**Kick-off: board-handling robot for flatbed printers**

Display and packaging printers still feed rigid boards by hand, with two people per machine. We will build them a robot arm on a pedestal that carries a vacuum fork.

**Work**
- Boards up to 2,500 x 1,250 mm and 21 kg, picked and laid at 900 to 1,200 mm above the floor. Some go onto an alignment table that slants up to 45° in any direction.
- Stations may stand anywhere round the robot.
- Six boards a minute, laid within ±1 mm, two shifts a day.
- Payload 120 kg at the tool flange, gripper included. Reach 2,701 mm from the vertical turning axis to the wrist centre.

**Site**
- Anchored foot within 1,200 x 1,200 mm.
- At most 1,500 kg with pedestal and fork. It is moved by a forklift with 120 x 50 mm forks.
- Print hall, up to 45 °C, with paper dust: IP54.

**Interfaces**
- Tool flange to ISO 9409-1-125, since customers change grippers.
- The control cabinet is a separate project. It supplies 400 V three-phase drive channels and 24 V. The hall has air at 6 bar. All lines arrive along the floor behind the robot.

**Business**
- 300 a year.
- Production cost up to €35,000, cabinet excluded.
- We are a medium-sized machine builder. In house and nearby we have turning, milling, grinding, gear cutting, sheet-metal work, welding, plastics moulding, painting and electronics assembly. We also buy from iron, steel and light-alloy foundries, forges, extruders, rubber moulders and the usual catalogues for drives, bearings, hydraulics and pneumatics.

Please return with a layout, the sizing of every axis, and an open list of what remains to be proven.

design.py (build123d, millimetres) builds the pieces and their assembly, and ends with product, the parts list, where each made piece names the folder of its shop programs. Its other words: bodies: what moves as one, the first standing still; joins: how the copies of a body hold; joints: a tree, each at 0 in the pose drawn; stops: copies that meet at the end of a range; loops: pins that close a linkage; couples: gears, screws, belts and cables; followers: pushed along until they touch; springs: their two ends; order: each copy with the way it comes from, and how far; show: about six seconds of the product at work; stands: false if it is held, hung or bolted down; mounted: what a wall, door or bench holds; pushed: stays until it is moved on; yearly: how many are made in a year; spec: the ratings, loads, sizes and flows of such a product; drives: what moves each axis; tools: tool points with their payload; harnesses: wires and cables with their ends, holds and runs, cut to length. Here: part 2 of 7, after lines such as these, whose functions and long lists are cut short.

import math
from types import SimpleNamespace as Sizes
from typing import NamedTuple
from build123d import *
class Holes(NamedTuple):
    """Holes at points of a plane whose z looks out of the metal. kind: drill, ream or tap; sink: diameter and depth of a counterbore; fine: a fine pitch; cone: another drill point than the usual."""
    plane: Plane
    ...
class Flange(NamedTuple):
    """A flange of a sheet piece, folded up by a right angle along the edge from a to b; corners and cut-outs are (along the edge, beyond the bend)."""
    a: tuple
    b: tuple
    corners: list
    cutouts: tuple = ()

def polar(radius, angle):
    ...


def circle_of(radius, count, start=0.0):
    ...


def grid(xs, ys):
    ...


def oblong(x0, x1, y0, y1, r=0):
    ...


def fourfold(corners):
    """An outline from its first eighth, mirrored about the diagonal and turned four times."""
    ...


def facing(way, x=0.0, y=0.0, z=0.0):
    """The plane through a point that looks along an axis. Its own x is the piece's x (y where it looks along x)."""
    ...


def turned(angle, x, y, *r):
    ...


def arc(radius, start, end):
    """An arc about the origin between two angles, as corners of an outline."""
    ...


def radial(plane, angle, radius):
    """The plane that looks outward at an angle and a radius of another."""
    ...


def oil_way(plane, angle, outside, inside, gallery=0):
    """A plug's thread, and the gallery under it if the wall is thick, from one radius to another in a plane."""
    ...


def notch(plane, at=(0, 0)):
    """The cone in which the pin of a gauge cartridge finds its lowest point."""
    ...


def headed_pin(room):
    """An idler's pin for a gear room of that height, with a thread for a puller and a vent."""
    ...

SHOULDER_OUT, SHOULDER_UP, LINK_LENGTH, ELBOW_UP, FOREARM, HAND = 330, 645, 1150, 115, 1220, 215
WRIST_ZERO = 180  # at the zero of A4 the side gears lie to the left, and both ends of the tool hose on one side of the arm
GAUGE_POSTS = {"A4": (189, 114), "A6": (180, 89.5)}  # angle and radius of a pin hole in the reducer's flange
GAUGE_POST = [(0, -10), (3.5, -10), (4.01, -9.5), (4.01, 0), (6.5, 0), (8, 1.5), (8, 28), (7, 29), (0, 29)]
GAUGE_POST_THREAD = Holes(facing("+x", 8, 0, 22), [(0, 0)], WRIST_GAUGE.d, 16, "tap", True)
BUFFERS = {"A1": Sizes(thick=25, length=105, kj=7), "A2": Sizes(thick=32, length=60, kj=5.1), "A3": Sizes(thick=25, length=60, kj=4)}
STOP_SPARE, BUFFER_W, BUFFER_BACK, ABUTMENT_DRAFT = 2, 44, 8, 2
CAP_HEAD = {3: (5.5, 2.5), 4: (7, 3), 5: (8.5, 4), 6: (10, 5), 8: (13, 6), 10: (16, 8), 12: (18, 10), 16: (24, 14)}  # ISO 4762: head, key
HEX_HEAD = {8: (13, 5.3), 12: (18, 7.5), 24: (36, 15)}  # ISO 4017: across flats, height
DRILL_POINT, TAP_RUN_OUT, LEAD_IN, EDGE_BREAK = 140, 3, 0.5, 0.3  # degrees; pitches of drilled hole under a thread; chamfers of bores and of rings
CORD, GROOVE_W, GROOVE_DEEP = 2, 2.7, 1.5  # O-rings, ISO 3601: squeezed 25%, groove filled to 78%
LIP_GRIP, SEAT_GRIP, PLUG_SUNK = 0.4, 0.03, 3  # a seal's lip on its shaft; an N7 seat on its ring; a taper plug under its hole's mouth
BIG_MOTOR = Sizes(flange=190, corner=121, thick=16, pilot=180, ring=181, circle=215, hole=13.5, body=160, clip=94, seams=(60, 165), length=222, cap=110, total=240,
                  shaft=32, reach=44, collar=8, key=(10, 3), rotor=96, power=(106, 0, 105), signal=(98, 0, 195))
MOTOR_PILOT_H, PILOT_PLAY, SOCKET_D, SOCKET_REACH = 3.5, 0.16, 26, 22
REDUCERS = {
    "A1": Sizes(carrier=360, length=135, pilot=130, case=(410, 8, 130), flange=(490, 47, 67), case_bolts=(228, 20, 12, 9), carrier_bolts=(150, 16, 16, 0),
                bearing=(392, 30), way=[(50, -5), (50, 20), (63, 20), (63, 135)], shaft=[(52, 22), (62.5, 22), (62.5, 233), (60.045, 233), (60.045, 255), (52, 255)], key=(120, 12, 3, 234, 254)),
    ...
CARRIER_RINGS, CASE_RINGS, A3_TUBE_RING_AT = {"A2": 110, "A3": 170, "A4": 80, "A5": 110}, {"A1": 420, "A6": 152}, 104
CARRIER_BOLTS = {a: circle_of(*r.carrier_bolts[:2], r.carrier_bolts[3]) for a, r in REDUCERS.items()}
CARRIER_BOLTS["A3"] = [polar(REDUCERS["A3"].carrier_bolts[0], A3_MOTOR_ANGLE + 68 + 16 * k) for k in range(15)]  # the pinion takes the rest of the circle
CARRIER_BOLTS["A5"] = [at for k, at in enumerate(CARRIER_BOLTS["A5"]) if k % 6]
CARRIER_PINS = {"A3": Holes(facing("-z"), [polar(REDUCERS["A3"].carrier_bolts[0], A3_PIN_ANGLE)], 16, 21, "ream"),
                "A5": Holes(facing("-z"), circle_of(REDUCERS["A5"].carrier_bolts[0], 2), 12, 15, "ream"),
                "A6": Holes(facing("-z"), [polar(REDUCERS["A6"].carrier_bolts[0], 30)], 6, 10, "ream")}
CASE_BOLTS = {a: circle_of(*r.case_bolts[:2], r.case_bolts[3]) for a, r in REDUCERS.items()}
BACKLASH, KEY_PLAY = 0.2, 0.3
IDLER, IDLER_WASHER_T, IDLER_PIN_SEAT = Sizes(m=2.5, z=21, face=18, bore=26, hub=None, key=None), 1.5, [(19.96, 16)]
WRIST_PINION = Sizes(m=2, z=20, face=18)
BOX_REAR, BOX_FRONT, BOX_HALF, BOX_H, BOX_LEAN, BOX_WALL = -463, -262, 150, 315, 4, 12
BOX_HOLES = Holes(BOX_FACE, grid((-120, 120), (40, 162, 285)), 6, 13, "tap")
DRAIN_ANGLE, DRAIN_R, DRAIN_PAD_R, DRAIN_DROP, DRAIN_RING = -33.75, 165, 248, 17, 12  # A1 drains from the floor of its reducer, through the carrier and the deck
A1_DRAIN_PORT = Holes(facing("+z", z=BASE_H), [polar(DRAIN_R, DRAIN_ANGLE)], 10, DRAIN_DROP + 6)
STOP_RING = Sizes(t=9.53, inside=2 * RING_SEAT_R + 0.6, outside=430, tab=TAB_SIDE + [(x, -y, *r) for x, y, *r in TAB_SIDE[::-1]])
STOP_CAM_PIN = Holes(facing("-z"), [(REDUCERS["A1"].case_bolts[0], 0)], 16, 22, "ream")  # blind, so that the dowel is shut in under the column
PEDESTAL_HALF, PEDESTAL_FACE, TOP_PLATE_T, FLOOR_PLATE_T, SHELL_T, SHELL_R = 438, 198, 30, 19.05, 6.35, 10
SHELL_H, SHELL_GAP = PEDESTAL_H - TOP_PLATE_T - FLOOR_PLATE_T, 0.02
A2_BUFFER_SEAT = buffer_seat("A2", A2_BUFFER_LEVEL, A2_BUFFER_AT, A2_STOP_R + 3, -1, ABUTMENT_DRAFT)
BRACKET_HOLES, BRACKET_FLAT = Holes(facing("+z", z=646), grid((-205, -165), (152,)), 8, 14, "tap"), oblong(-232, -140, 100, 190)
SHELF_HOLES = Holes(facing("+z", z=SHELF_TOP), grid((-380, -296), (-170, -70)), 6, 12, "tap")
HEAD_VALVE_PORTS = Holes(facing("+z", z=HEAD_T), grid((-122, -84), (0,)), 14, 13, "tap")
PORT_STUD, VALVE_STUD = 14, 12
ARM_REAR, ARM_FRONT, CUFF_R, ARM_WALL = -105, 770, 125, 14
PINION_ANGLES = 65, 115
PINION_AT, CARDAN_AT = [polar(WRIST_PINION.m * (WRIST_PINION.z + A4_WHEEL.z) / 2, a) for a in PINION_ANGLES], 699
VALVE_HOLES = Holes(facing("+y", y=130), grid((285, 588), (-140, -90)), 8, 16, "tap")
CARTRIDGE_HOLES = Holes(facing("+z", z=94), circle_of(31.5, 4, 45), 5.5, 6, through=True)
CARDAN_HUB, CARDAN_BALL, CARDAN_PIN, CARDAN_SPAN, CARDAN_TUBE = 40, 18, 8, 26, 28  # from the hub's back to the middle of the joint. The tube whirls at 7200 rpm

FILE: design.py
HUB_SET_SCREW = Holes(facing("+y", 0, 16, 12), [(0, 0)], 5, 8, "tap", True)
SLEEVE_SET_SCREW = HUB_SET_SCREW._replace(plane=facing("+y", 0, 16, -17))
# A boot's bead lies in a groove of the hub, and a band closes it at each end. Places along z are from the middle of the joint
HUB_R, HUB_MOUTH, SHAFT_NECK_R, BOOT_R, BOOT_WALL, BOOT_GRIP, BOOT_BEAD = 16, 9, 6.5, 21, 1.5, 0.15, (15.3, 3.5, 6.5)
BAND_W, BAND_T, BANDS_AT = 5, 0.4, (2.5, 20.5)
HUB_ACCESS_HOLES = [Holes(radial(facing("+x", CARDAN_AT + CARDAN_HUB - HUB_SET_SCREW.plane.origin.Z, 0, ELBOW_UP), a, CUFF_R), [(0, 0)], 14, 25, "tap", True) for a in PINION_ANGLES]  # for the key of that screw

# Wrist body: a neck along x with a drum at A5
NECK = [(0, -258), (93, -258), (93, -238), (70, -238), (70, -233), (56, -195, 100), (53, -165, 200), (53, -88, 20), (49, -74, 20), (49, 0), (0, 0)]
DRUM_R, DRUM_HALF, NECK_R = 60, 58, NECK[6][0]
NECK_FACE, NECK_SHOULDER = facing("-x", -258), facing("+x", -238)
A5_FACE, TRUNNION_FACE = facing("+y", y=DRUM_HALF), facing("-y", y=-DRUM_HALF)
NECK_BORES = [(NECK_FACE, [(72, 8)]), (facing("+x", DRUM_R), [(72, DRUM_R + 54)]), (A5_FACE, [(72, DRUM_HALF - 14)]), (TRUNNION_FACE, [(64.98, 16), (56, 40)])]
NECK_CLIP = 75, -37, -34.35  # DIN 472, in front of the tube's bearing
NECK_ROOM = [(0, -300), (33, -300), (33, -244), (50, -232, 5), (43, -195, 100), (39, -158, 20), (26, -136, 20), (26, -108, 20), (36, -90, 10), (36, -76), (31, -66), (31, -51), (33, -51), (33, 100), (0, 100)]
NECK_HOLES = Holes(NECK_SHOULDER, CARRIER_BOLTS["A4"], 11, 20, through=True)
A5_CARRIER_HOLES, A5_PIN_HOLES = Holes(A5_FACE, CARRIER_BOLTS["A5"], 10, 18.5, "tap"), CARRIER_PINS["A5"]._replace(plane=A5_FACE, depth=14)
A5_BUFFER_HOLES = [Holes(facing(side + "z", -122, 0, s * NECK_R), [(0, 0)], 8, 18, "tap", sink=(44, 9)) for side, s in (("+", 1), ("-", -1))]
A5_POST_HOLE = Holes(facing("-x", -92, -72), [(0, 0)], 8, 12, "ream", cone=118)  # in the swing housing
A4_NOTCH, A5_NOTCH = notch(radial(NECK_FACE.offset(-10), GAUGE_POSTS["A4"][0] - WRIST_ZERO, NECK[1][0])), notch(facing("-y", A5_POST_HOLE.plane.origin.X - GAUGE_POST_THREAD.plane.origin.Z, -NECK_R))

# Swing housing: one skin that turns from the rim round the A5 reducer to the face of A6, forked for the neck, with a gear case on its other side.
# One degree past the range of A5 the fork's crotch lies flat on a buffer in the neck
FORK_GAP, RING_R, CROSS_AT = 62, 116, 105
RING_FACE, CASE_FACE, A6_FACE = facing("+y", y=100), facing("-y", y=-118), facing("+x", 172)
SWING_RIM, BARREL_R, ROUND = facing("+y", y=124), 98, 0.552
SWING_ROWS = [(0, 56, 288, RING_R), (13, 44, 302, 119), (32, 32, 326, 116), (58, 26, 270, 105), (90, 26, 222, BARREL_R)]  # about the line where the rim's plane meets the face of A6: angle, from, to, half height
CROTCH, CROTCH_ROUND = [(-200, -150), (183, -150), (100, -36), (100, 36), (183, 150), (-200, 150)], 30
RIM_BORE = SWING_RIM, [(REDUCERS["A5"].flange[0] + 1, SWING_RIM.origin.Y - RING_FACE.origin.Y)]
GEAR_CASE_PLAN, GEAR_POCKET, GEAR_POCKET_DEEP = oblong(-74, 170, -77, 77, 72), oblong(-57, CROSS_AT + 57, -57, 57, 57), 22
GEAR_FLOOR = CASE_FACE.origin.Y + GEAR_POCKET_DEEP
SWING_BORES = [(RING_FACE, [(REDUCERS["A5"].case[0], 38)]), (A6_FACE, [(REDUCERS["A6"].case[0], 35), (50, 60)]),
               (facing("-y", 0, GEAR_FLOOR), [(77, 8), (50, 34)]), (facing("-y", CROSS_AT, GEAR_FLOOR), [(77, 8), (50, 123)])]
SIDE_IDLER_SEAT = facing("-y", CROSS_AT / 2, GEAR_FLOOR), IDLER_PIN_SEAT
RING_HOLES = Holes(RING_FACE, CASE_BOLTS["A5"], 8, 38, "tap", True)
CAP_HOLES = Holes(SWING_RIM, circle_of(108, 6, 30), 5, 14, "tap")
A6_CASE_HOLES = Holes(A6_FACE, CASE_BOLTS["A6"], 8, 20, "tap")
CARTRIDGE_SCREWS = Holes(facing("-y", y=-88), [(x + x0, y) for x0 in (0, CROSS_AT) for x, y in CARTRIDGE_HOLES.points], 5, 12, "tap")
COVER_SCREWS = Holes(CASE_FACE, [(x, s * z) for x, z in ((-46, 46), (22, 67), (83, 67), (140, 54)) for s in (-1, 1)], 5, 14, "tap")
A5_OIL_WAYS = [oil_way(facing("-y", CROSS_AT / 2, -104), angle, 79, 56) for angle in (90, -90)]  # the whole wrist shares one fill of oil
COVER_T, COVER_HOLLOW, COVER_EDGE = 14, 8, 5
SIDE_IDLER_PIN = headed_pin(GEAR_POCKET_DEEP + COVER_HOLLOW)
COVER_HOLES = Holes(facing("+z", z=COVER_T), COVER_SCREWS.points, 5.5, COVER_T, through=True, sink=(10, 5))
WRIST_CAP = [(100.5, 0), (RING_R, 0), (RING_R - 0.8, 16, 12), (70, 28, 200), (0, 28), (0, 21), (68, 21, 150), (99.5, 12, 6)]
CAP_SEAT = 8
WRIST_CAP_HOLES = Holes(facing("+z", z=20), CAP_HOLES.points, 5.5, 20, through=True, sink=(10, 20 - CAP_SEAT))

# Tool flange: ISO 9409-1-125-6-M10
FLANGE_T = 18
TOOL_FLANGE = [(40, 0), (79, 0), (80, 1), (80, FLANGE_T - 1), (79, FLANGE_T), (40, FLANGE_T)]
FLANGE_FACE = facing("+z", z=FLANGE_T)
FLANGE_SCREWS = Holes(FLANGE_FACE, CARRIER_BOLTS["A6"], 9, FLANGE_T, through=True, sink=(14, 9))
FLANGE_THREADS = Holes(FLANGE_FACE, circle_of(62.5, 6), 10, FLANGE_T, "tap", True)
FLANGE_DOWEL = Holes(FLANGE_FACE, [polar(62.5, 90)], 10, FLANGE_T, "ream", True)
FLANGE_PIN = Holes(FLANGE_FACE, CARRIER_PINS["A6"].points, CARRIER_PINS["A6"].d, FLANGE_T, "ream", True)
A6_NOTCH = notch(radial(facing("+z", z=FLANGE_T / 2), GAUGE_POSTS["A6"][0], TOOL_FLANGE[2][0]))

# Rotary feed-through on the tool flange: air and bus cross A6 in it, so that the tool hose follows only A4 and A5. Its rotor has the flange's hole pattern
FEED_T, FEED_R, FEED_CORE_R, FEED_STEP, FEED_PLAY, STATOR_TOP = 24, 96, 78, 13.5, 0.5, 4
FEED_BORE_R, SPIGOT_R, SPIGOT_H = 34, 39.985, 6  # the spigot is 80 h7, for the flange's centring bore, ISO 9409-1
FEED_ROTOR = [(FEED_BORE_R, -SPIGOT_H), (SPIGOT_R - LEAD_IN, -SPIGOT_H), (SPIGOT_R, LEAD_IN - SPIGOT_H), (SPIGOT_R, 0), (FEED_CORE_R, 0), (FEED_CORE_R, FEED_STEP), (FEED_R, FEED_STEP),
              (FEED_R, FEED_T, 1), (FEED_BORE_R, FEED_T)]
FEED_FACE, BEAM_PIN_ANGLE = facing("+z", z=FEED_T), 30
FEED_HOLES = [Holes(FEED_FACE, FLANGE_THREADS.points, 11, FEED_T, through=True), Holes(FEED_FACE, circle_of(62.5, 2, BEAM_PIN_ANGLE), 8, FEED_T, "ream", True)]
DOWEL_SLOT_LENGTH = 11  # along the radius: the spigot centres the rotor, and the flange's dowel only clocks it
ROTOR_BLOCK, ROTOR_PORTS = oblong(-165, -30, -88, -64, 2), [(x, -64, 16) for x in (-154, -137, -123)]  # bus, then air
STATOR_BLOCK, STATOR_BLOCK_ANGLE, STATOR_PORTS = oblong(93, 112, -27, 27, 2), 65, [(112, y, -14) for y in (16, -2, -17)]
STATOR_LUG, HOLDER_ANGLE, A6_FLANGE_T = oblong(93, 120, -19, 19, 3), 150, REDUCERS["A6"].flange[2] - REDUCERS["A6"].flange[1]

# Fork: x runs along the tines, z is the side away from the board
BEAM_TOP, BEAM_UNDER, BEAM_FRONT, BEAM_END_REAR, BEAM_HALF, HUB_HALF = 72, -72, 176, 92, 875, 205
SKIN_T, SKIN_R, HUB_T, BAR_T = 3.04, 4, 19.05, 15.88
BEND_SET = SKIN_T + SKIN_R
WING_SLOPE = (BEAM_END_REAR - FEED_T) / (BEAM_HALF - HUB_HALF)
WING = [(FEED_T + BEND_SET + WING_SLOPE * (y - HUB_HALF), y) for y in (HUB_HALF + 1.2, BEAM_HALF - BEND_SET - 2)]
WALL_H = BEAM_TOP - BEAM_UNDER - BEND_SET
BEAM_END = [(BEAM_END_REAR + BEND_SET + 2, BEAM_HALF - BEND_SET), (BEAM_FRONT, BEAM_HALF - BEND_SET)]
HOOD_HALF = [BEAM_END[1], BEAM_END[0], WING[1], WING[0], (WING[0][0] + 2, HUB_HALF + 1.2), (WING[0][0] + 2, HUB_HALF - 3), (FEED_T, HUB_HALF - 3)]
HOOD_EDGES = [(BEAM_END[1], BEAM_END[0]), (WING[1], WING[0])]
HOOD_EDGES += [((b[0], -b[1]), (a[0], -a[1])) for a, b in HOOD_EDGES]
TINE_PITCH, TINES, TINE_LENGTH, TINE_UP = 315, 6, 1106, 28
TINE_AT = [TINE_PITCH * (k - (TINES - 1) / 2) for k in range(TINES)]
BAR_SCREWS = [(BEAM_FRONT - BAR_T / 2, y + dy) for y in TINE_AT for dy in (-48, 48)]
HOSE_INLET, HUB_SCREWS = (74, 75), grid((FEED_T + HUB_T / 2,), (-160, -55, 0, 55, 160))
BEAM_HOOD = Sizes(t=SKIN_T, r=SKIN_R, corners=HOOD_HALF + [(x, -y) for x, y in HOOD_HALF[::-1]], cutouts=[(x, y, 6.6) for x, y in BAR_SCREWS + HUB_SCREWS] + [(*HOSE_INLET, 28)],
                  flanges=[Flange(a, b, oblong(0, math.dist(a, b), 0, WALL_H)) for a, b in HOOD_EDGES])
INSIDE_HALF, INSIDE_H = BEAM_HALF - SKIN_T - 0.04, (BEAM_TOP - BEAM_UNDER) / 2 - SKIN_T
FLOOR_HALF = [(BEAM_FRONT, INSIDE_HALF), (FEED_T + SKIN_T + 0.04 + WING_SLOPE * (INSIDE_HALF - HUB_HALF), INSIDE_HALF), (FEED_T + SKIN_T + 0.04, HUB_HALF), (FEED_T, HUB_HALF)]
BEAM_FLOOR = Sizes(t=SKIN_T, corners=FLOOR_HALF + [(x, -y) for x, y in FLOOR_HALF[::-1]], cutouts=[(x, y, 6.6) for x, y in BAR_SCREWS])
HUB_PLATE = Sizes(t=HUB_T, corners=oblong(-HUB_HALF, HUB_HALF, -INSIDE_H, INSIDE_H), cutouts=[(0, 0, 80)])
HUB_HOLES = Holes(facing("+z", z=HUB_T), FEED_HOLES[0].points, FEED_HOLES[0].d, HUB_T, through=True)
HUB_PINS = Holes(facing("-z"), [(x, -y) for x, y in FEED_HOLES[1].points], FEED_HOLES[1].d, HUB_T, "ream", True)
HUB_EDGE_THREADS = Holes(facing("+y", y=INSIDE_H), [(y, -HUB_T / 2) for _, y in HUB_SCREWS], 6, 15, "tap")  # their screws set the hood for welding
TINE_D, TINE_WALL, PORT_R, PORT_D = 76, 3, 30, 13
TINE_PORTS = circle_of(PORT_R, 3, 90)
TINE_RAIL = [(-14, -34), (-14, -100, 1), (14, -100, 1), (14, -94, 1), (-10, -94, 2), (-10, -35)]
CUP_AT, VACUUM_LINE_Z, TEE_HALF, CUP_D, CUP_H, CUP_DROP = [250 * k for k in range(1, 6)], -55, 17, 40, 29, 64
CUP_HOLES = Holes(facing("-y", y=-100), [(0, x - BEAM_FRONT) for x in CUP_AT], 8.5, 6, through=True)
TINE_THREADS = Holes(facing("-z"), [(x, -y) for x, y in TINE_PORTS], 8, 24, "tap", True)
TINE_TIP = [(0, 12), (18, 12), (18, -12), (22.4, -12), (23.4, -11), (23.4, 0), (TINE_D / 2, 0), (TINE_D / 2, 36, 30), (0, 36)]
BAR_PLAY, BAR_LEAD = 0.6, 1  # the bar's long edges are milled and chamfered; it slides in on the beam's floor
TINE_BAR = Sizes(t=BAR_T, corners=oblong(SKIN_R - INSIDE_HALF, INSIDE_HALF - SKIN_R, -INSIDE_H, INSIDE_H - BAR_PLAY), cutouts=[(y, VACUUM_LINE_Z + 7, 20) for y in TINE_AT] + [(820, -24, 20)])
GROMMET = [(8, -2), (12, -2), (12, 0), (10.25, 0), (10.25, BAR_T - 1), (9.5, BAR_T), (8, BAR_T)]
TINE_SCREWS = Holes(facing("-z"), [(y + u, -TINE_UP - v) for y in TINE_AT for u, v in TINE_PORTS], 9, BAR_T, through=True)
BAR_THREADS = [Holes(facing(side + "y", y=s * INSIDE_H - BAR_PLAY * (s > 0)), [(y, -s * BAR_T / 2) for _, y in BAR_SCREWS], 6, 15, "tap") for side, s in (("+", 1), ("-", -1))]
EJECTOR_THREADS = Holes(facing("-z"), grid((-80, 80), (30,)), 6, 10, "tap")
SENSOR_THREADS = Holes(facing("+z", z=BAR_T), [(850, -15), (850, -50)], 6, BAR_T, "tap", True)
# The sensor finds the top of the stack 290 beside the outer cups, and sees that the board hangs on. Its rim stays 20 above a board that has pushed the cups home.
# It is screwed into a wedge that lies against the beam's end. The wedge's coordinates are the fork's y and -z
SENSOR_X, SENSOR_TOP, SENSOR_LEAN, SENSOR_SOCKET, SOCKET_TURN = 172, (922, 42), 38, (38, 0, 28), 35
SHEET_SENSOR = [(0, -16), (10, -16), (10, 0), (32, 0), (32, 7), (38, 7, 1.5), (38, 56), (41, 56, 1), (41, 78, 1.5), (35, 78), (35, 84, 1), (30, 84), (30, 81), (0, 81)]
MOUNT_HALF, MOUNT_W, MOUNT_BACK = 46, 88, BEAM_HALF + 0.5
MOUNT_SEAT = [tuple(a + b for a, b in zip(SENSOR_TOP, polar(s * MOUNT_HALF, SENSOR_LEAN + 90))) for s in (-1, 1)]
MOUNT_PLAN = [(*corner, 4) for corner in MOUNT_SEAT] + [(MOUNT_BACK, v - (u - MOUNT_BACK) * math.tan(math.radians(SENSOR_LEAN)), 2) for u, v in MOUNT_SEAT[::-1]]
SENSOR_HOLE = Holes(Plane((*SENSOR_TOP, MOUNT_W / 2), x_dir=(0, 0, -1), z_dir=(*polar(1, SENSOR_LEAN), 0)), [(0, 0)], 20, 18, "tap", fine=1.5)
SENSOR_T, SENSOR_R, MOUNT_SCREWS_X, MOUNT_SCREWS_Z = 4.76, 6, 204, (0, -33)
MOUNT_THREADS = Holes(facing("-x", MOUNT_BACK), [(-z, MOUNT_SCREWS_X - SENSOR_X - MOUNT_W / 2) for z in MOUNT_SCREWS_Z], 6, 13, "tap")
SENSOR_BEND = [(MOUNT_BACK - SENSOR_T - SENSOR_R, z) for z in (-62, 14)]
SENSOR_PLATE = Sizes(t=SENSOR_T, r=SENSOR_R, corners=[(836, SENSOR_BEND[0][1], 6), *SENSOR_BEND, (836, SENSOR_BEND[1][1], 6)], cutouts=[(y, z, 6.6) for y, z in SENSOR_THREADS.points],
                     flanges=[Flange(*SENSOR_BEND, [(0, 0), (76, 0), (76, 28, 6), (0, 28, 6)],
                                     [(z - SENSOR_BEND[0][1], MOUNT_SCREWS_X - BEAM_FRONT - SENSOR_T - SENSOR_R, 6.6) for z in MOUNT_SCREWS_Z])])

# Cable tubes through the hollow reducers
A1_TUBE = [(46, -5), (49.5, -5), (50.045, -4), (50.045, 20), (50.8, 20), (50.8, 272), (50, 272), (50, 311), (49, 313), (46, 313)]
A3_TUBE = [(31, -53), (34.5, -53), (35.045, -52), (35.045, -39), (36.5, -39), (36.5, 96), (34.98, 96), (34.98, 116), (34, 118), (31, 118)]
CLAMP_W, CLAMP_WALL, CLAMP_STUD, NUT_STUD = 20, 5, 8, 17

# Connector plate of the base
MOTOR_SOCKET, MOTOR_SOCKET_AT = (50, 110, 28), (-55, 125)
SOCKET_SCREWS = Holes(facing("+z", z=4.76), grid((MOTOR_SOCKET_AT[0] - 16, MOTOR_SOCKET_AT[0] + 16), (MOTOR_SOCKET_AT[1] - 65, MOTOR_SOCKET_AT[1] + 65)), 4, 4.76, "tap", True)
ROUND_SOCKETS = Holes(facing("+z", z=4.76), [(25, 228), (-86, 226)], 20, 4.76, "tap", True, fine=1.5)  # data, air
BUS_BOX, BUS_BOX_FOOT, BUS_BOX_OUT, BUS_BOX_PORTS = oblong(-76, -20, 268, 324, 4), oblong(-66, -4, 243, 290, 4), 88, ((-35, 257, -16), (-48, 278, 94))  # the tool bus's box, under the accumulators' way; its inner and outer socket
BUS_BOX_SCREWS = Holes(facing("+z", z=4.76), grid((-58, -12), (253,)), 5, 4.76, "tap", True)
AIR_NIPPLE, COUPLING_BEND = 52, 32  # the nipple's length; the angle by which the coupling hangs
AIR_NIPPLE_THREAD = Holes(facing("+z", z=AIR_NIPPLE), [(0, 0)], 14, 12, "tap")
EARTH_STUD = Holes(facing("+z", z=4.76), [(30, 72)], 8, 4.76, "tap", True)
NUT_H, WASHER_T = 6.8, 1.6  # M8. The earth bolt stands out as a stud, locked by a nut of its own; the site's lead goes under a second nut
CONNECTOR_PLATE = Sizes(t=4.76, corners=oblong(-134, 134, 26, 299, 10), cutouts=[(x, y, 6.6) for x, y in BOX_HOLES.points] +
                        [(*BUS_BOX_PORTS[0][:2], 18), oblong(MOTOR_SOCKET_AT[0] - 18, MOTOR_SOCKET_AT[0] + 18, MOTOR_SOCKET_AT[1] - 48, MOTOR_SOCKET_AT[1] + 48, 4)])

# Resolver converter box on the column's shelf
RDC_AT, RDC_HALF, RDC_H, RDC_WALL, RDC_FLOOR = (-338, -120), (80, 78), 88, 5, 6
RDC_FEET = Holes(facing("+z", z=RDC_FLOOR), [(x - RDC_AT[0], y - RDC_AT[1]) for x, y in SHELF_HOLES.points], 6.6, RDC_FLOOR, through=True)
RDC_LID_HOLES = Holes(facing("+z", z=RDC_H), grid((-71, 71), (-69, 69)), 4, 10, "tap")
BOARD_SIZE, BOARD_T, BOARD_Y, BOARD_UP = (128, 76), 1.6, 4, 16
BOARD_POSTS = Holes(facing("+z", z=BOARD_UP), grid((-58, 58), (BOARD_Y - 20, BOARD_Y + 32)), 3, 7.5, "tap")
BOARD_PLUGS = [18 * k for k in range(-3, 4)]  # six resolvers, then supply and data

RESOLVER_NETS, DATA_NETS = ("EXC_P", "EXC_N", "SIN{}", "VMID", "COS{}", "VMID"), ("+24V", "GND", "TX_P", "TX_N", "RX_P", "RX_N")
RDC_GLANDS = Holes(facing("-y", y=-RDC_HALF[1] - 3), [(x, 21) for x in BOARD_PLUGS], 12, 10, "tap", True, fine=1.5)
RDC_VENTS = Holes(facing("+y", y=RDC_HALF[1] + 3), [(-48, -50), (-2, -50)], 20, 10, "tap", True, fine=1.5)
RDC_LID = Sizes(t=4.76, corners=oblong(-RDC_HALF[0], RDC_HALF[0], -RDC_HALF[1], RDC_HALF[1], 8), cutouts=[(x, y, 5) for x, y in RDC_LID_HOLES.points])
LID_GAP, LID_SEAL_T = 0.8, 1.2  # the lid is screwed down on four washers, and squeezes its foam by a third
RDC_BOARD = Sizes(t=BOARD_T, corners=oblong(-BOARD_SIZE[0] / 2, BOARD_SIZE[0] / 2, -BOARD_SIZE[1] / 2, BOARD_SIZE[1] / 2), cutouts=[(x, y - BOARD_Y, 3.2) for x, y in BOARD_POSTS.points])

# Brackets
BRACKET_T, BRACKET_R = 6.35, 11
ARCH_BRACKET = Sizes(t=BRACKET_T, r=BRACKET_R, corners=[(-224, 131), (-148, 131), (-148, 172, 6), (-224, 172, 6)], cutouts=[(x, y, 9) for x, y in BRACKET_HOLES.points],
                     flanges=[Flange((-224, 131), (-148, 131), [(0, 0), (76, 0), (76, 160, 4), (58, 160, 4), (58, 140, 4), (26, 140, 4), (26, 174, 4), (0, 174, 4)])])
ARCH_CLAMP_HOLE = Holes(facing("-y", y=131 - BRACKET_R - BRACKET_T), [(-212, 174)], 8.5, BRACKET_T, through=True)
VALVE_PLATE = Sizes(t=BRACKET_T, corners=[(270, -168, 10), (570, -168, 10), (592, -202, 10), (624, -202, 10), (624, -170, 10), (604, -150, 10), (604, 66, 10), (560, 66, 10), (545, 36, 10), (335, 36, 10), (270, -40, 10)],
                    cutouts=[(x, y, 9) for x, y in VALVE_HOLES.points] + [(370 + 50 * k, 12, 28) for k in range(4)])
VALVE_TERMINAL, JUNCTION_BOX = (305, 420, -155, -20), (440, 570, -160, -30)
VALVE_THREADS = [Holes(facing("+z", z=BRACKET_T), grid((x0 + 10, x1 - 10), (y0 + 7, y1 - 7)), 5, BRACKET_T, "tap", True) for x0, x1, y0, y1 in (VALVE_TERMINAL, JUNCTION_BOX)]
JUNCTION_PORTS = [(x, JUNCTION_BOX[2] + 14, z) for x, z in ((518, 36), (548, 36), (486, 20), (460, 20))]  # bus and air in, bus and air out
VALVE_PORTS = [(VALVE_TERMINAL[0], -126, 20)] + [(x, VALVE_TERMINAL[2] + 15, 20) for x in (340, 368)]  # bus out, bus and air in
WORKING_PORTS = [(VALVE_TERMINAL[0], y, 20) for y in (-104, -88)]  # two vacuum zones: the four inner tines, and the two outer; the other valves are spare
HOSE_CLAMP_HOLE = Holes(facing("+z", z=BRACKET_T), [(609, -186)], 8.5, BRACKET_T, through=True)  # on an ear at the top front corner, where the arm leaves room for the nut
# The hose bracket lies under two screws of the A6 reducer; its x points away from that axis, its z back to the wrist
BRACKET_SCREWS, BRACKET_UNDER = (4, 5), A6_FACE.origin.X + A6_FLANGE_T + BRACKET_T - HAND
STATOR_THREADS = Holes(facing("+z", z=BRACKET_T), grid((111,), (-10, 10)), 6, BRACKET_T, "tap", True)
STATOR_HOLES = Holes(facing("+z", z=STATOR_TOP), STATOR_THREADS.points, 6.6, STATOR_TOP - BRACKET_UNDER, through=True, sink=(11, 6))
HOLDER_ASIDE = -30
HOSE_BEND = [(172, HOLDER_ASIDE + y) for y in (-20, 20)]
HOSE_BRACKET = Sizes(t=BRACKET_T, r=BRACKET_R, corners=[(92, -32, 10), (120, HOSE_BEND[0][1], 20), *HOSE_BEND, (158, HOSE_BEND[1][1], 20), (112, 32, 10), *arc(74.5, 25, -25)],
                     cutouts=[(*turned(-HOLDER_ANGLE, *CASE_BOLTS["A6"][k]), 9) for k in BRACKET_SCREWS],
                     flanges=[Flange(*HOSE_BEND, [(0, 0), (40, 0), (40, 30, 14), (0, 30, 14)])])
TOOL_CLAMP_HOLE = Holes(facing("+x", HOSE_BEND[0][0] + BRACKET_R + BRACKET_T), [(HOLDER_ASIDE, 24)], 8.5, BRACKET_T, through=True)
HOSE_D, HOLDER_R, HOLDER_W, WEAR_RING_R, WEAR_RING_W = 35, 31, 40, 27, 32
EJECTOR = (60, BEAM_FRONT - BAR_T, 95, -62, 0)  # x from, x to, half length, z from, z to
EJECTOR_INLET = Holes(facing("+z", z=INSIDE_H - 1), [(HOSE_INLET[0], -HOSE_INLET[1])], 25, 17, "tap")
EJECTOR_PORTS, INLET_HALF = [(x, s * (EJECTOR[2] - 28), -46) for s, row in ((-1, (92, 106, 120)), (1, (120, 106, 92))) for x in row], 14
INLET_PORTS = [(-INLET_HALF, y, 12) for y in (-14, 2, 15)]

# Black covers round the A2 and A3 motors
COVER_POST, COVER_SEAT, COVER_DRAFT = 14, 3, 0.6
SHOULDER_COVER = [(0, 84), (148, 84, 1.5), (149, 66), (152, 66), (150.8, 87, 4.5), (0, 87)]
ELBOW_COVER = [(0, 197), (60, 197, 97), (138, 150, 57), (141.5, 62), (144.5, 62), (141, 151.7, 60), (61, 200, 100), (0, 200)]


def outline(corners):
    """A face from corners (x, y) or (x, y, radius)."""
    spans = []
    for k, (x, y, *r) in enumerate(corners):
        here = Vector(x, y)
        back, on = ((Vector(*corners[i % len(corners)][:2]) - here).normalized() for i in (k - 1, k + 1))
        half = math.radians(back.get_angle(on)) / 2
        if r and r[0]:
            leg = r[0] / math.tan(half)
            spans.append((here + back * leg, here + (back + on).normalized() * (r[0] / math.sin(half) - r[0]), here + on * leg))
        else:
            spans.append((here,))
    edges = []
    for span, following in zip(spans, spans[1:] + spans[:1]):
        if len(span) == 3:
            edges.append(Edge.make_three_point_arc(*span))
        if (following[0] - span[-1]).length > 1e-6:
            edges.append(Edge.make_line(span[-1], following[0]))
    return Face(Wire(edges))


def cutout(shape):
    """A face from a round hole (x, y, diameter) or from a list of corners."""
    return outline(shape) if isinstance(shape, list) else Face(Wire.make_circle(shape[2] / 2, Plane((*shape[:2], 0))))


def spin(profile, plane=Plane.XY, mode=Mode.ADD):
    """Revolves a profile of (radius, height) corners about the plane's normal."""
    return revolve(plane.location * Plane.XZ.location * outline(profile), Axis(plane.origin, plane.z_dir), mode=mode)


def prism(corners, z0, z1, plane=Plane.XY, mode=Mode.ADD):
    return extrude(plane.offset(z0).location * outline(corners), z1 - z0, dir=plane.z_dir, mode=mode)


def rod(d, z0, z1, plane=Plane.XY, at=((0, 0),), mode=Mode.ADD):
    return extrude([plane.offset(z0).location * cutout((x, y, d)) for x, y in at], z1 - z0, dir=plane.z_dir, mode=mode)


def blend(stations, plane=Plane.XY, mode=Mode.ADD):
    """Lofts straight from outline to outline: (height, corners)."""
    return loft([plane.offset(z).location * outline(corners) for z, corners in stations], ruled=True, mode=mode)


def boss(plane, points, d, depth, draft=5, stock=0):
    """Cast bosses whose tops lie in the plane, once their stock is off."""
    slope = math.tan(math.radians(draft))
    with Locations(*[plane.location * Pos(x, y, (stock - depth) / 2) for x, y in points]):
        Cone(d / 2 + depth * slope, d / 2 - stock * slope, depth + stock)


def abutment(plane, angle, plan, root, top):
    """A cast block on the plane, turned by an angle. plan gives its outline, grown by what its draft adds under the plane."""
    blend([(z, [turned(angle, *corner) for corner in plan(-z * math.tan(math.radians(ABUTMENT_DRAFT)))]) for z in (root, top)], plane)


def block(x0, x1, y0, y1):
    return lambda grown: oblong(x0 - grown, x1 + grown, y0 - grown, y1 + grown, 2)


def bore(plane, steps):
    """A stepped bore under the plane: (diameter, depth) from the mouth inward, with a lead-in at the mouth."""
    r = steps[0][0] / 2
    profile, top = [(0, 0), (r + LEAD_IN, 0)], LEAD_IN
    for d, depth in steps:
        profile += [(d / 2, -top), (d / 2, -depth)]
        top = depth
    spin([*profile, (0, -top)], plane, Mode.SUBTRACT)


def drill(*patterns):
    """Cuts hole patterns. A blind hole ends in the drill's point."""
    tools = []
    for h in patterns:
        r, end = h.d / 2, h.depth
        profile = [(0, 0), *([(h.sink[0] / 2, 0), (h.sink[0] / 2, -h.sink[1])] if h.sink[0] else []), (r, -h.sink[1]), (r, -end)]
        if not h.through and h.kind != "drill":
            r, deeper = (r - h.pitch / 2, TAP_RUN_OUT * h.pitch) if h.kind == "tap" else (r - 0.25, 0.02 if h.cone else 1)
            profile += [(r, -end), (r, -end - deeper)]
            end += deeper
        point = 0 if h.through else r / math.tan(math.radians((h.cone or DRILL_POINT) / 2))
        tool = Solid.revolve(Plane.XZ.location * outline([*profile, (0, -end - point)]), 360, Axis.Z)
        tools += [h.plane.location * Pos(x, y) * tool for x, y in h.points]
    add(tools, mode=Mode.SUBTRACT)


def section(x, y0, y1, z0, z1, full, side, draft=0.04):
    """A cast section across x, widest at the parting z = 0. full: 0.55 is an ellipse, 1 nearly square. side = 1 keeps the upper half."""
    y, edges = (y0 + y1) / 2, []
    for z in (z1,) if side else (z1, z0):
        for edge in (y0, y1):
            lean = math.copysign(draft * z, edge - y)
            edges.append(Edge.make_bezier((x, edge, 0), (x, edge - lean * full, z * full), (x, y + (edge - lean - y) * full, z), (x, y, z)))
    return Wire(edges + [Edge.make_line((x, y0, 0), (x, y1, 0))] * side)


def sculpt(rows, plane=Plane.XY, wall=0, side=0, count=14):
    """A smooth body through rows (x, y0, y1, z0, z1, full), or with a wall the room inside it."""
    if wall:
        near = [(rows[max(k - 1, 0)], rows[min(k + 1, len(rows) - 1)]) for k in range(len(rows))]
        rows = [(r[0], *(r[i] + wall * math.hypot(1, (b[i] - a[i]) / (b[0] - a[0])) * (1 if i % 2 else -1) for i in range(1, 5)), r[5]) for r, (a, b) in zip(rows, near)]
    steps = [math.hypot(b[0] - a[0], max(abs(v - u) for u, v in zip(a[1:5], b[1:5]))) for a, b in zip(rows, rows[1:])]
    rates = [[(v - u) / h for u, v in zip(a, b)] for a, b, h in zip(rows, rows[1:], steps)]
    slopes = [rates[0], *([2 * p * q / (p + q) if p * q > 0 else 0 for p, q in zip(a, b)] for a, b in zip(rates, rates[1:])), rates[-1]]
    wires = []
    for i in range(count):
        s, k = i * sum(steps) / (count - 1), 0
        while k < len(steps) - 1 and s > steps[k]:
            s, k = s - steps[k], k + 1
        t, h = s / steps[k], steps[k]
        row = [(1 + 2 * t) * (1 - t) ** 2 * a + t * (1 - t) ** 2 * h * p + t * t * (3 - 2 * t) * b + t * t * (t - 1) * h * q
               for a, b, p, q in zip(rows[k], rows[k + 1], slopes[k], slopes[k + 1])]
        wires.append(plane.location * section(*row, side))
    return Solid.make_loft(wires)


def skin(cage):
    """A smooth body inside a cage of rings of points; it ends in the planes of the first and the last ring."""
    def spans(row, closed):
        middles = [(a + b) / 2 for a, b in zip(row, row[1:] + row[:1])]
        if not closed:
            middles[0], middles[-2] = row[0], row[-1]
        return [(middles[k - 1], row[k], middles[k]) for k in range(not closed, len(row) - (not closed))]
    rings = [spans(ring, True) for ring in cage]
    patches = [Face.make_bezier_surface(patch) for strip in zip(*rings) for patch in zip(*(spans(row, False) for row in zip(*strip)))]
    return Solid(Shell(patches + [Face(Wire([Edge.make_bezier(*span) for span in rings[k]])) for k in (0, -1)]))


def fold(sheet):
    """A sheet piece: its flat base on z = 0 with cut-outs, and flanges folded up from its edges."""
    t, r = sheet.t, getattr(sheet, "r", 0)
    prism(sheet.corners, 0, t)
    if sheet.cutouts:
        extrude([cutout(c) for c in sheet.cutouts], t, dir=(0, 0, 1), mode=Mode.SUBTRACT)
    for f in getattr(sheet, "flanges", ()):
        a, b = Vector(*f.a), Vector(*f.b)
        along = (b - a).normalized()
        out = along.cross(Vector(0, 0, 1))
        root = Plane(a, x_dir=along, z_dir=out).location * outline(oblong(0, (b - a).length, 0, t))
        revolve(root, Axis(a + Vector(0, 0, t + r), -along), 90)
        upright = Plane(a + out * r + Vector(0, 0, t + r), x_dir=along, z_dir=out)
        prism(f.corners, 0, t, upright)
        if f.cutouts:
            extrude([upright.location * cutout(c) for c in f.cutouts], t, dir=out, mode=Mode.SUBTRACT)


def groove(plane, ring):
    """The face groove for an O-ring of that bore."""
    spin(oblong((ring + CORD - GROOVE_W) / 2, (ring + CORD + GROOVE_W) / 2, -GROOVE_DEEP, 0), plane, Mode.SUBTRACT)


def in_groove(frame, plane):
    return frame * plane.offset(-GROOVE_DEEP / 2).location


def seats(frame, holes, lift=0.0):
    """The places of the screws of a hole pattern, their heads lifted off its plane by what they clamp."""
    return [frame * holes.plane.location * Pos(x, y, lift) for x, y in holes.points]


def point(frame, x=0.0, y=0.0, z=0.0):
    return list((frame * Pos(x, y, z)).position)


def way(frame, x=0.0, y=0.0, z=0.0):
    return list(((frame * Pos(x, y, z)).position - frame.position).normalized())


def key_plane(d):
    """The plane that touches a shaft along z on its +x side."""
    return Plane((d / 2, 0, 0), x_dir=(0, 0, 1), z_dir=(1, 0, 0))


def key_shape(width, z0, z1):
    return oblong(z0, z1, -width / 2, width / 2, width / 2)


def flank(m, z, radius, backlash):
    """Half the angle that an involute tooth of 20 degrees spans at a radius."""
    involute = lambda a: math.tan(a) - a
    base = m * z / 2 * math.cos(math.radians(20))
    return math.degrees((math.pi * m / 2 - backlash) / (m * z) + involute(math.radians(20)) - involute(math.acos(min(base / radius, 1))))


def teeth(gear):
    m, z = gear.m, gear.z
    root, tip = m * (z / 2 - 1.25), m * (z / 2 + 1)
    start = max(root, m * z / 2 * math.cos(math.radians(20)))
    edges = []
    for k in range(z):
        at = lambda r, side, k=k: polar(r, 360 * k / z + side * flank(m, z, r, BACKLASH / 2))
        for side in (-1, 1):
            edges.append(Edge.make_three_point_arc(*(at(r, side) for r in (start, (start + tip) / 2, tip))))
            edges += [Edge.make_line(at(root, side), at(start, side))] if start > root else []
        edges += [Edge.make_line(at(tip, -1), at(tip, 1)), Edge.make_line(at(root, 1), at(root, -1, k + 1))]
    return Face(Wire(edges))


def keyway(d, key, z0, z1):
    prism(oblong(0, d / 2 + key[1] + KEY_PLAY, -key[0] / 2, key[0] / 2), z0, z1, mode=Mode.SUBTRACT)


def meshed(first, z1, second, z2, at=None):
    """The second gear's frame, turned so that its teeth enter the first's, and its turns for one turn of the first."""
    if at is None:
        between = second.position - first.position
        axis = Vector(way(first, z=1))
        at = first.position + (between - axis * between.dot(axis)) * (z1 / (z1 + z2))
    spots = [(frame.inverse() * Pos(*at)).position for frame in (first, second)]
    angles = [math.degrees(math.atan2(p.Y, p.X)) for p in spots]
    sense = round(Vector(way(first, -spots[0].Y, spots[0].X)).dot(Vector(way(second, -spots[1].Y, spots[1].X))))
    return second * Rot(0, 0, angles[1] - (sense * angles[0] * z1 + 180) / z2), sense * z1 / z2


def make_sheet(sheet):
    with BuildPart() as piece:
        fold(sheet)
    return piece.part


def make_turned(profile, *holes):
    with BuildPart() as piece:
        spin(profile)
        if holes:
            drill(*holes)
    return piece.part


def make_ring(inside, outside, width):
    """A washer, a shaft seal or one ring of a bearing."""
    a, b, c = inside / 2, outside / 2, EDGE_BREAK
    return make_turned([(a, c), (a + c, 0), (b - c, 0), (b, c), (b, width - c), (b - c, width), (a + c, width), (a, width - c)])


def make_o_ring(inside):
    with BuildPart() as ring:
        Torus((inside + CORD) / 2, CORD / 2)
    return ring.part


def make_lip_seal(shaft, outside, width):
    """DIN 3760 A; the oil is on the side of +z."""
    a, b = shaft / 2, outside / 2
    return make_turned([(a + 1, 0), (b - EDGE_BREAK, 0), (b, EDGE_BREAK), (b, width), (b - 2, width), (b - 2, 2), (a + 3, 2), (a + 3, width - 1), (a + 0.6, width - 1), (a - LIP_GRIP, width - 2)])


def make_cap_screw(d, length, low=False):
    (head, key), h = CAP_HEAD[d], 0.6 * d if low else d
    with BuildPart() as screw:
        spin([(0, -length), (0.45 * d, -length), (d / 2, 0.05 * d - length), (d / 2, 0), (head / 2, 0), (head / 2, 0.9 * h), (0.44 * head, h), (0, h)])
        prism(circle_of((key - low) / math.sqrt(3), 6), 0.45 * h, h, mode=Mode.SUBTRACT)
    return screw.part


def make_set_screw(d, length):
    with BuildPart() as screw:
        spin([(0, -length), (0.38 * d, -length), (d / 2, 0.12 * d - length), (d / 2, 0), (0, 0)])
        prism(circle_of(d / 2 / math.sqrt(3), 6), -0.47 * d, 0, mode=Mode.SUBTRACT)
    return screw.part


def make_hex_bolt(d, length):
    flats, height = HEX_HEAD[d]
    with BuildPart() as bolt:
        prism(circle_of(flats / math.sqrt(3), 6), 0, height)
        spin([(0, 0), (flats, 0), (flats / 2, height), (0, height)], mode=Mode.INTERSECT)
        spin([(0, -length), (0.45 * d, -length), (d / 2, 0.05 * d - length), (d / 2, 0), (0, 0)])
    return bolt.part


def make_lock_nut():
    with BuildPart() as nut:  # ISO 7040 M8
        prism(circle_of(7.5, 6), 0, 6.8)
        spin([(0, 6.8), (6.1, 6.8), (5.2, 9.2), (0, 9.2)])
        rod(8, 0, 9.2, mode=Mode.SUBTRACT)
    return nut.part


def make_nut():
    with BuildPart() as nut:  # ISO 4032 M8
        prism(circle_of(7.5, 6), 0, NUT_H)
        rod(8, 0, NUT_H, mode=Mode.SUBTRACT)
    return nut.part


def make_circlip(inside, outside, t):
    with BuildPart() as clip:
        spin(oblong(inside / 2, outside / 2, 0, t))
        prism([(0, 0), polar(outside, -12), polar(outside, 12)], 0, t, mode=Mode.SUBTRACT)
    return clip.part


def make_dowel(d, length):
    return make_turned([(0, 0), (d / 2 - 1, 0), (d / 2, 1), (d / 2, length - 1), (d / 2 - 1, length), (0, length)])


def make_diamond_pin(d, length):
    """Its shank is p6, for a press in H7; its upper half bears only on two lands, across y."""
    with BuildPart() as pin:
        spin([(0, 0), (d / 2 - 0.5, 0), (d / 2 + 0.012, 1.5), (d / 2 + 0.012, length / 2), (d / 2, length / 2), (d / 2, length - 1.5), (d / 2 - 0.5, length), (0, length)])
        for s in (-1, 1):
            prism([(s * 0.15 * d, d / 2), (s * 0.4 * d, 0), (s * 0.15 * d, -d / 2), (s * d, -d / 2), (s * d, d / 2)], length / 2, length, mode=Mode.SUBTRACT)
    return pin.part


def make_buffer(d, height, thread, stud):
    return make_turned([(0, -stud), (thread / 2, -stud), (thread / 2, 0), (d / 2, 0), (d / 2, height, 7), (0, height)])


def make_block_buffer(axis):
    thick, length = BUFFERS[axis].thick, BUFFERS[axis].length
    with BuildPart() as buffer:
        prism(oblong(-BUFFER_W / 2, BUFFER_W / 2, -thick / 2, thick / 2, 2), 0, length)
        drill(Holes(facing("+z", z=length), A2_BUFFER_SEAT.points, 6.6, length, through=True, sink=(11, length - BUFFER_BACK)))
    return buffer.part


def make_gauge_cartridge(gauge):
    """A threaded sleeve with its pin drawn back; the tip is z = 0."""
    r, nose = gauge.d / 2, 0.4 * gauge.d
    with BuildPart() as cartridge:
        spin([(0, 0), (nose, 0), (nose, gauge.nose), (r, gauge.nose), (r, gauge.length), (0, gauge.length)])
        prism(circle_of(r / math.sqrt(3), 6), gauge.length - r, gauge.length, mode=Mode.SUBTRACT)
    return cartridge.part


def make_oil_valve(d, height):
    with BuildPart() as valve:
        prism(circle_of(22 / math.sqrt(3), 6), 0, 8)
        spin([(0, -VALVE_STUD), (HEAD_VALVE_PORTS.d / 2, -VALVE_STUD), (HEAD_VALVE_PORTS.d / 2, 4), (d / 2, 4), (d / 2, height, 2), (0, height)])
    return valve.part


def make_oil_plug():
    with BuildPart() as plug:  # DIN 908 M18 x 1.5
        spin([(0, -12), (9, -12), (9, 0), (11.5, 0), (11.5, 4, 1), (0, 4)])
        prism(circle_of(8 / math.sqrt(3), 6), -3, 4, mode=Mode.SUBTRACT)
    return plug.part


def make_breather():
    with BuildPart() as breather:
        spin([(0, -7), (4, -7), (4, 0), (5.5, 0), (5.5, 18, 2), (0, 18)])
        prism(circle_of(13 / math.sqrt(3), 6), 0, 5)
    return breather.part


def make_motor(m, out):
    """Flange, stator housing, brake housing and resolver cap, with two sockets swivelled toward out."""
    half, clip, pilot = m.body / 2, m.clip * math.sqrt(2), (m.pilot - PILOT_PLAY) / 2
    with BuildPart() as motor:
        prism(fourfold([(m.flange / 2, m.corner * math.sqrt(2) - m.flange / 2, 4)]), 0, m.thick)
        prism(fourfold([(half - 1.5, clip - half - 0.6, 4)]), m.thick, m.length)
        for z0, z1 in zip((m.thick - 1, *m.seams), (*m.seams, m.length - 2)):
            prism(fourfold([(half, clip - half, 5)]), z0 + 1, z1 - 1)
        spin([(0, -MOTOR_PILOT_H), (pilot, -MOTOR_PILOT_H), (pilot, 1), (m.cap / 2, 1), (m.cap / 2, m.total - 4, 6),
              (m.cap / 4, m.total - 4), (m.cap / 4, m.total), (0, m.total)])
        spin([(0, -MOTOR_PILOT_H), (m.shaft / 2 + 4.05, -MOTOR_PILOT_H), (m.shaft / 2 + 4.05, 29.9), (m.rotor / 2 + 0.6, 29.9), (m.rotor / 2 + 0.6, m.seams[1] + 0.1),
              (m.shaft / 2 + 0.05, m.seams[1] + 0.1), (m.shaft / 2 + 0.05, m.length + 1), (0, m.length + 1)], mode=Mode.SUBTRACT)
        rod(m.hole, 0, m.thick, at=circle_of(m.circle / 2, 4, 45), mode=Mode.SUBTRACT)
        groove(facing("-z"), m.ring)
        for x, y, z in (m.power, m.signal):
            socket = Plane((x, y, z), z_dir=out)
            rod(SOCKET_D - 4, half - 3, x, facing("+x", 0, *list(socket.offset(-SOCKET_REACH).origin)[1:]))
            spin([(0, -SOCKET_REACH - 14), (SOCKET_D / 2, -SOCKET_REACH - 14, 8), (SOCKET_D / 2, 0), (0, 0)], socket)
    return motor.part


def make_rotor(m):
    r = m.shaft / 2
    with BuildPart() as rotor:
        spin([(0, -m.reach), (r - 1, -m.reach), (r + 0.01, 1 - m.reach), (r + 0.01, -m.collar), (r + 4, -m.collar), (r + 4, 30), (m.rotor / 2, 30), (m.rotor / 2, m.seams[1]),
              (r, m.seams[1]), (r, m.length), (0, m.length)])
        prism(key_shape(m.key[0], 2 - m.reach, -m.collar - 2), -2, m.key[1], key_plane(m.shaft))
    return rotor.part


def bearing_span(r):
    """Where a reducer's two main bearings begin and end."""
    return min(r.case[1], r.flange[1]) + 8, min(r.case[2], r.length - 4) - getattr(r, "far_seal", 0)


def case_face(axis):
    return facing("+z", z=REDUCERS[axis].flange[2])


def make_reducer_case(axis):
    r = REDUCERS[axis]
    (z0, z1), (outside, width) = bearing_span(r), r.bearing
    with BuildPart() as case:
        rod(r.case[0] - PILOT_PLAY, *r.case[1:])
        rod(*r.flange)
        spin([(0, 0), (outside / 2, 0), (outside / 2, z0 + width), (r.carrier / 2 - 3, z0 + width), (r.carrier / 2 - 3, z1 - width), (outside / 2, z1 - width),
              (outside / 2, r.length + 9), (0, r.length + 9)], mode=Mode.SUBTRACT)
        rod(r.case_bolts[2] + 1, *r.flange[1:], at=CASE_BOLTS[axis], mode=Mode.SUBTRACT)
        if axis in CASE_RINGS:
            groove(case_face(axis), CASE_RINGS[axis])
        if axis == "A1":
            rod(STOP_CAM_PIN.d, *r.flange[1:], at=STOP_CAM_PIN.points, mode=Mode.SUBTRACT)
        if axis in GAUGE_POSTS:
            rod(round(2 * GAUGE_POST[2][0]), r.flange[1], r.flange[1] + 12, at=[polar(*GAUGE_POSTS[axis][::-1])], mode=Mode.SUBTRACT)
    return case.part


def carrier_holes(axis):
    d = REDUCERS[axis].carrier_bolts[2]
    points = [(x, -y) for x, y in CARRIER_BOLTS[axis]]
    return Holes(facing("-z"), points, d + 1, REDUCERS[axis].length, through=True) if axis == "A5" else Holes(facing("-z"), points, d, 2 * d, "tap")


def make_reducer_carrier(axis):
    r = REDUCERS[axis]
    (z0, z1), rim, pilot = bearing_span(r), r.carrier / 2, (r.pilot - PILOT_PLAY) / 2
    with BuildPart() as carrier:
        spin([(pilot - 1, -5), (pilot, -4), (pilot, 0), (rim, 0), (rim, z0 - 0.05), (rim - 4, z0 - 0.05), (rim - 4, z1 + 0.05), (rim, z1 + 0.05), (rim, r.length), *r.way[::-1]])
        drill(carrier_holes(axis))
        if axis in CARRIER_PINS:
            drill(CARRIER_PINS[axis])
        if axis == "A1":
            rod(A1_DRAIN_PORT.d, 0, z0, at=A1_DRAIN_PORT.points, mode=Mode.SUBTRACT)
            groove(facing("-z", *A1_DRAIN_PORT.points[0]), DRAIN_RING)
        if axis in CARRIER_RINGS:
            groove(facing("-z"), CARRIER_RINGS[axis])
        if axis == "A3":
            rod(2 * (r.way[-1][0] + GROOVE_DEEP), A3_TUBE_RING_AT - GROOVE_W / 2, A3_TUBE_RING_AT + GROOVE_W / 2, mode=Mode.SUBTRACT)
    return carrier.part


def make_reducer_input(axis):
    r = REDUCERS[axis]
    with BuildPart() as shaft:
        spin(r.shaft)
        if r.key:
            d, width, proud, z0, z1 = r.key
            prism(key_shape(width, z0, z1), -1.5, proud, key_plane(d))
        else:
            keyway(BIG_MOTOR.shaft, BIG_MOTOR.key, r.shaft[2][1], r.shaft[1][1])
    return shaft.part


def make_main_bearing(axis):
    r = REDUCERS[axis]
    return make_ring(r.carrier - 7.9, *r.bearing)


def make_main_seal(axis):
    r = REDUCERS[axis]
    return make_lip_seal(r.carrier, r.bearing[0], 7)


def main_bearings(axis):
    z0, z1 = bearing_span(REDUCERS[axis])
    return [REDUCER_AT[axis] * Pos(0, 0, z) for z in (z0, z1 - REDUCERS[axis].bearing[1])]


def main_seal(axis):
    return REDUCER_AT[axis] * Pos(0, 0, bearing_span(REDUCERS[axis])[0] - 8)


def make_spur_gear(gear):
    with BuildPart() as wheel:
        extrude(teeth(gear), gear.face, dir=(0, 0, 1))
        end = gear.face + (gear.hub[1] if gear.hub else 0)
        if gear.hub:
            rod(gear.hub[0], gear.face, end)
        for mouth in (facing("+z", z=end), facing("-z")):
            bore(mouth, [(gear.bore, end)])
        if gear.key:
            keyway(gear.bore, gear.key, 0, end)
        if hasattr(gear, "screw"):
            drill(gear.screw)
    return wheel.part


def make_mitre_gear(gear):
    """The apex of the pitch cone is the origin."""
    back, virtual = gear.m * gear.z / math.sqrt(2), gear.z * math.sqrt(2)
    radii = [back + gear.m * k for k in (-1.25, -0.6, 0, 0.6, 1.3)]
    side = [(r / math.sqrt(2), 180 / gear.z - math.sqrt(2) * flank(gear.m, virtual, r, BACKLASH / 2), gear.m * gear.z - r / math.sqrt(2)) for r in radii]
    corners = [Vector(*polar(r, 180 / gear.z + s * a), z) for s in (1, -1) for r, a, z in side[::s]]
    gap = Solid.make_loft([Wire.make_polygon([p * (z / p.Z) for p in corners]) for z in (gear.blank[0][1] - 3, gear.blank[-1][1] + 1)], ruled=True)
    with BuildPart() as wheel:
        spin(gear.blank)
        with PolarLocations(0, gear.z):
            add(gap, mode=Mode.SUBTRACT)
        keyway(2 * gear.blank[0][0], gear.key, 0, 40)
    return wheel.part


def make_shaft(shaft):
    """A turned shaft with keyseats (diameter, width, depth, from, to), and a pinion or a tapped end if it has one."""
    with BuildPart() as piece:
        spin(shaft.profile)
        if hasattr(shaft, "pinion"):
            rod(100, shaft.pinion, shaft.pinion + WRIST_PINION.face, mode=Mode.SUBTRACT)
            extrude(Pos(0, 0, shaft.pinion) * teeth(WRIST_PINION), WRIST_PINION.face, dir=(0, 0, 1))
        for d, width, depth, z0, z1 in shaft.keys:
            prism(key_shape(width, z0, z1), -depth, 1, key_plane(d), Mode.SUBTRACT)
        if hasattr(shaft, "clip"):
            spin(oblong(shaft.clip[0] / 2, shaft.clip[0], *shaft.clip[1:]), mode=Mode.SUBTRACT)
        if hasattr(shaft, "end"):
            drill(shaft.end)
    return piece.part


def make_idler_pin(pin):
    return make_turned(pin.profile, pin.thread, pin.vent)


def make_key(width, height, length):
    with BuildPart() as key:  # DIN 6885
        prism(key_shape(width, 0, length), 0, height)
    return key.part


def key_at(frame, seat):
    d, _, depth, z0, _ = seat
    return frame * key_plane(d).location * Pos(z0, 0, -depth)


def make_race(inside, outside, width, inner):
    """The inner or the outer ring of a ball bearing; the balls go with the outer."""
    part = round(inside + 0.32 * (outside - inside), 1)
    return make_ring(inside, part, width) if inner else make_turned(
        [(part / 2 + 0.03, 0.3), (0.4 * outside + 0.1 * inside, 0.3), (0.4 * outside + 0.1 * inside, 0), (outside / 2, 0), (outside / 2, width),
         (0.4 * outside + 0.1 * inside, width), (0.4 * outside + 0.1 * inside, width - 0.3), (part / 2 + 0.03, width - 0.3)])


def make_plate(sheet, *holes):
    with BuildPart() as plate:
        fold(sheet)
        drill(*holes)
    return plate.part


def make_stop_ring():
    with BuildPart() as ring:
        rod(STOP_RING.outside, 0, STOP_RING.t)
        prism(STOP_RING.tab, 0, STOP_RING.t)
        rod(STOP_RING.inside, 0, STOP_RING.t, mode=Mode.SUBTRACT)
    return ring.part


def make_pedestal_shell():
    def half(inset, r):
        a, b = PEDESTAL_HALF - inset, PEDESTAL_FACE - inset * math.tan(math.pi / 8)
        return [(a, SHELL_GAP), (a, b, r), (b, a, r), (-b, a, r), (-a, b, r), (-a, SHELL_GAP)]
    with BuildPart() as shell:
        prism(half(0, SHELL_R + SHELL_T) + half(SHELL_T, SHELL_R)[::-1], 0, SHELL_H)
    return shell.part


def box_station(z, front, inset=0, rear=0):
    """The plan of the connector box at a height."""
    half = BOX_HALF + (BOX_H - z) * 0.02 - inset
    return z, oblong(BOX_REAR + z * math.tan(math.radians(BOX_LEAN)) + rear, front - z * 0.02, -half, half, 12)
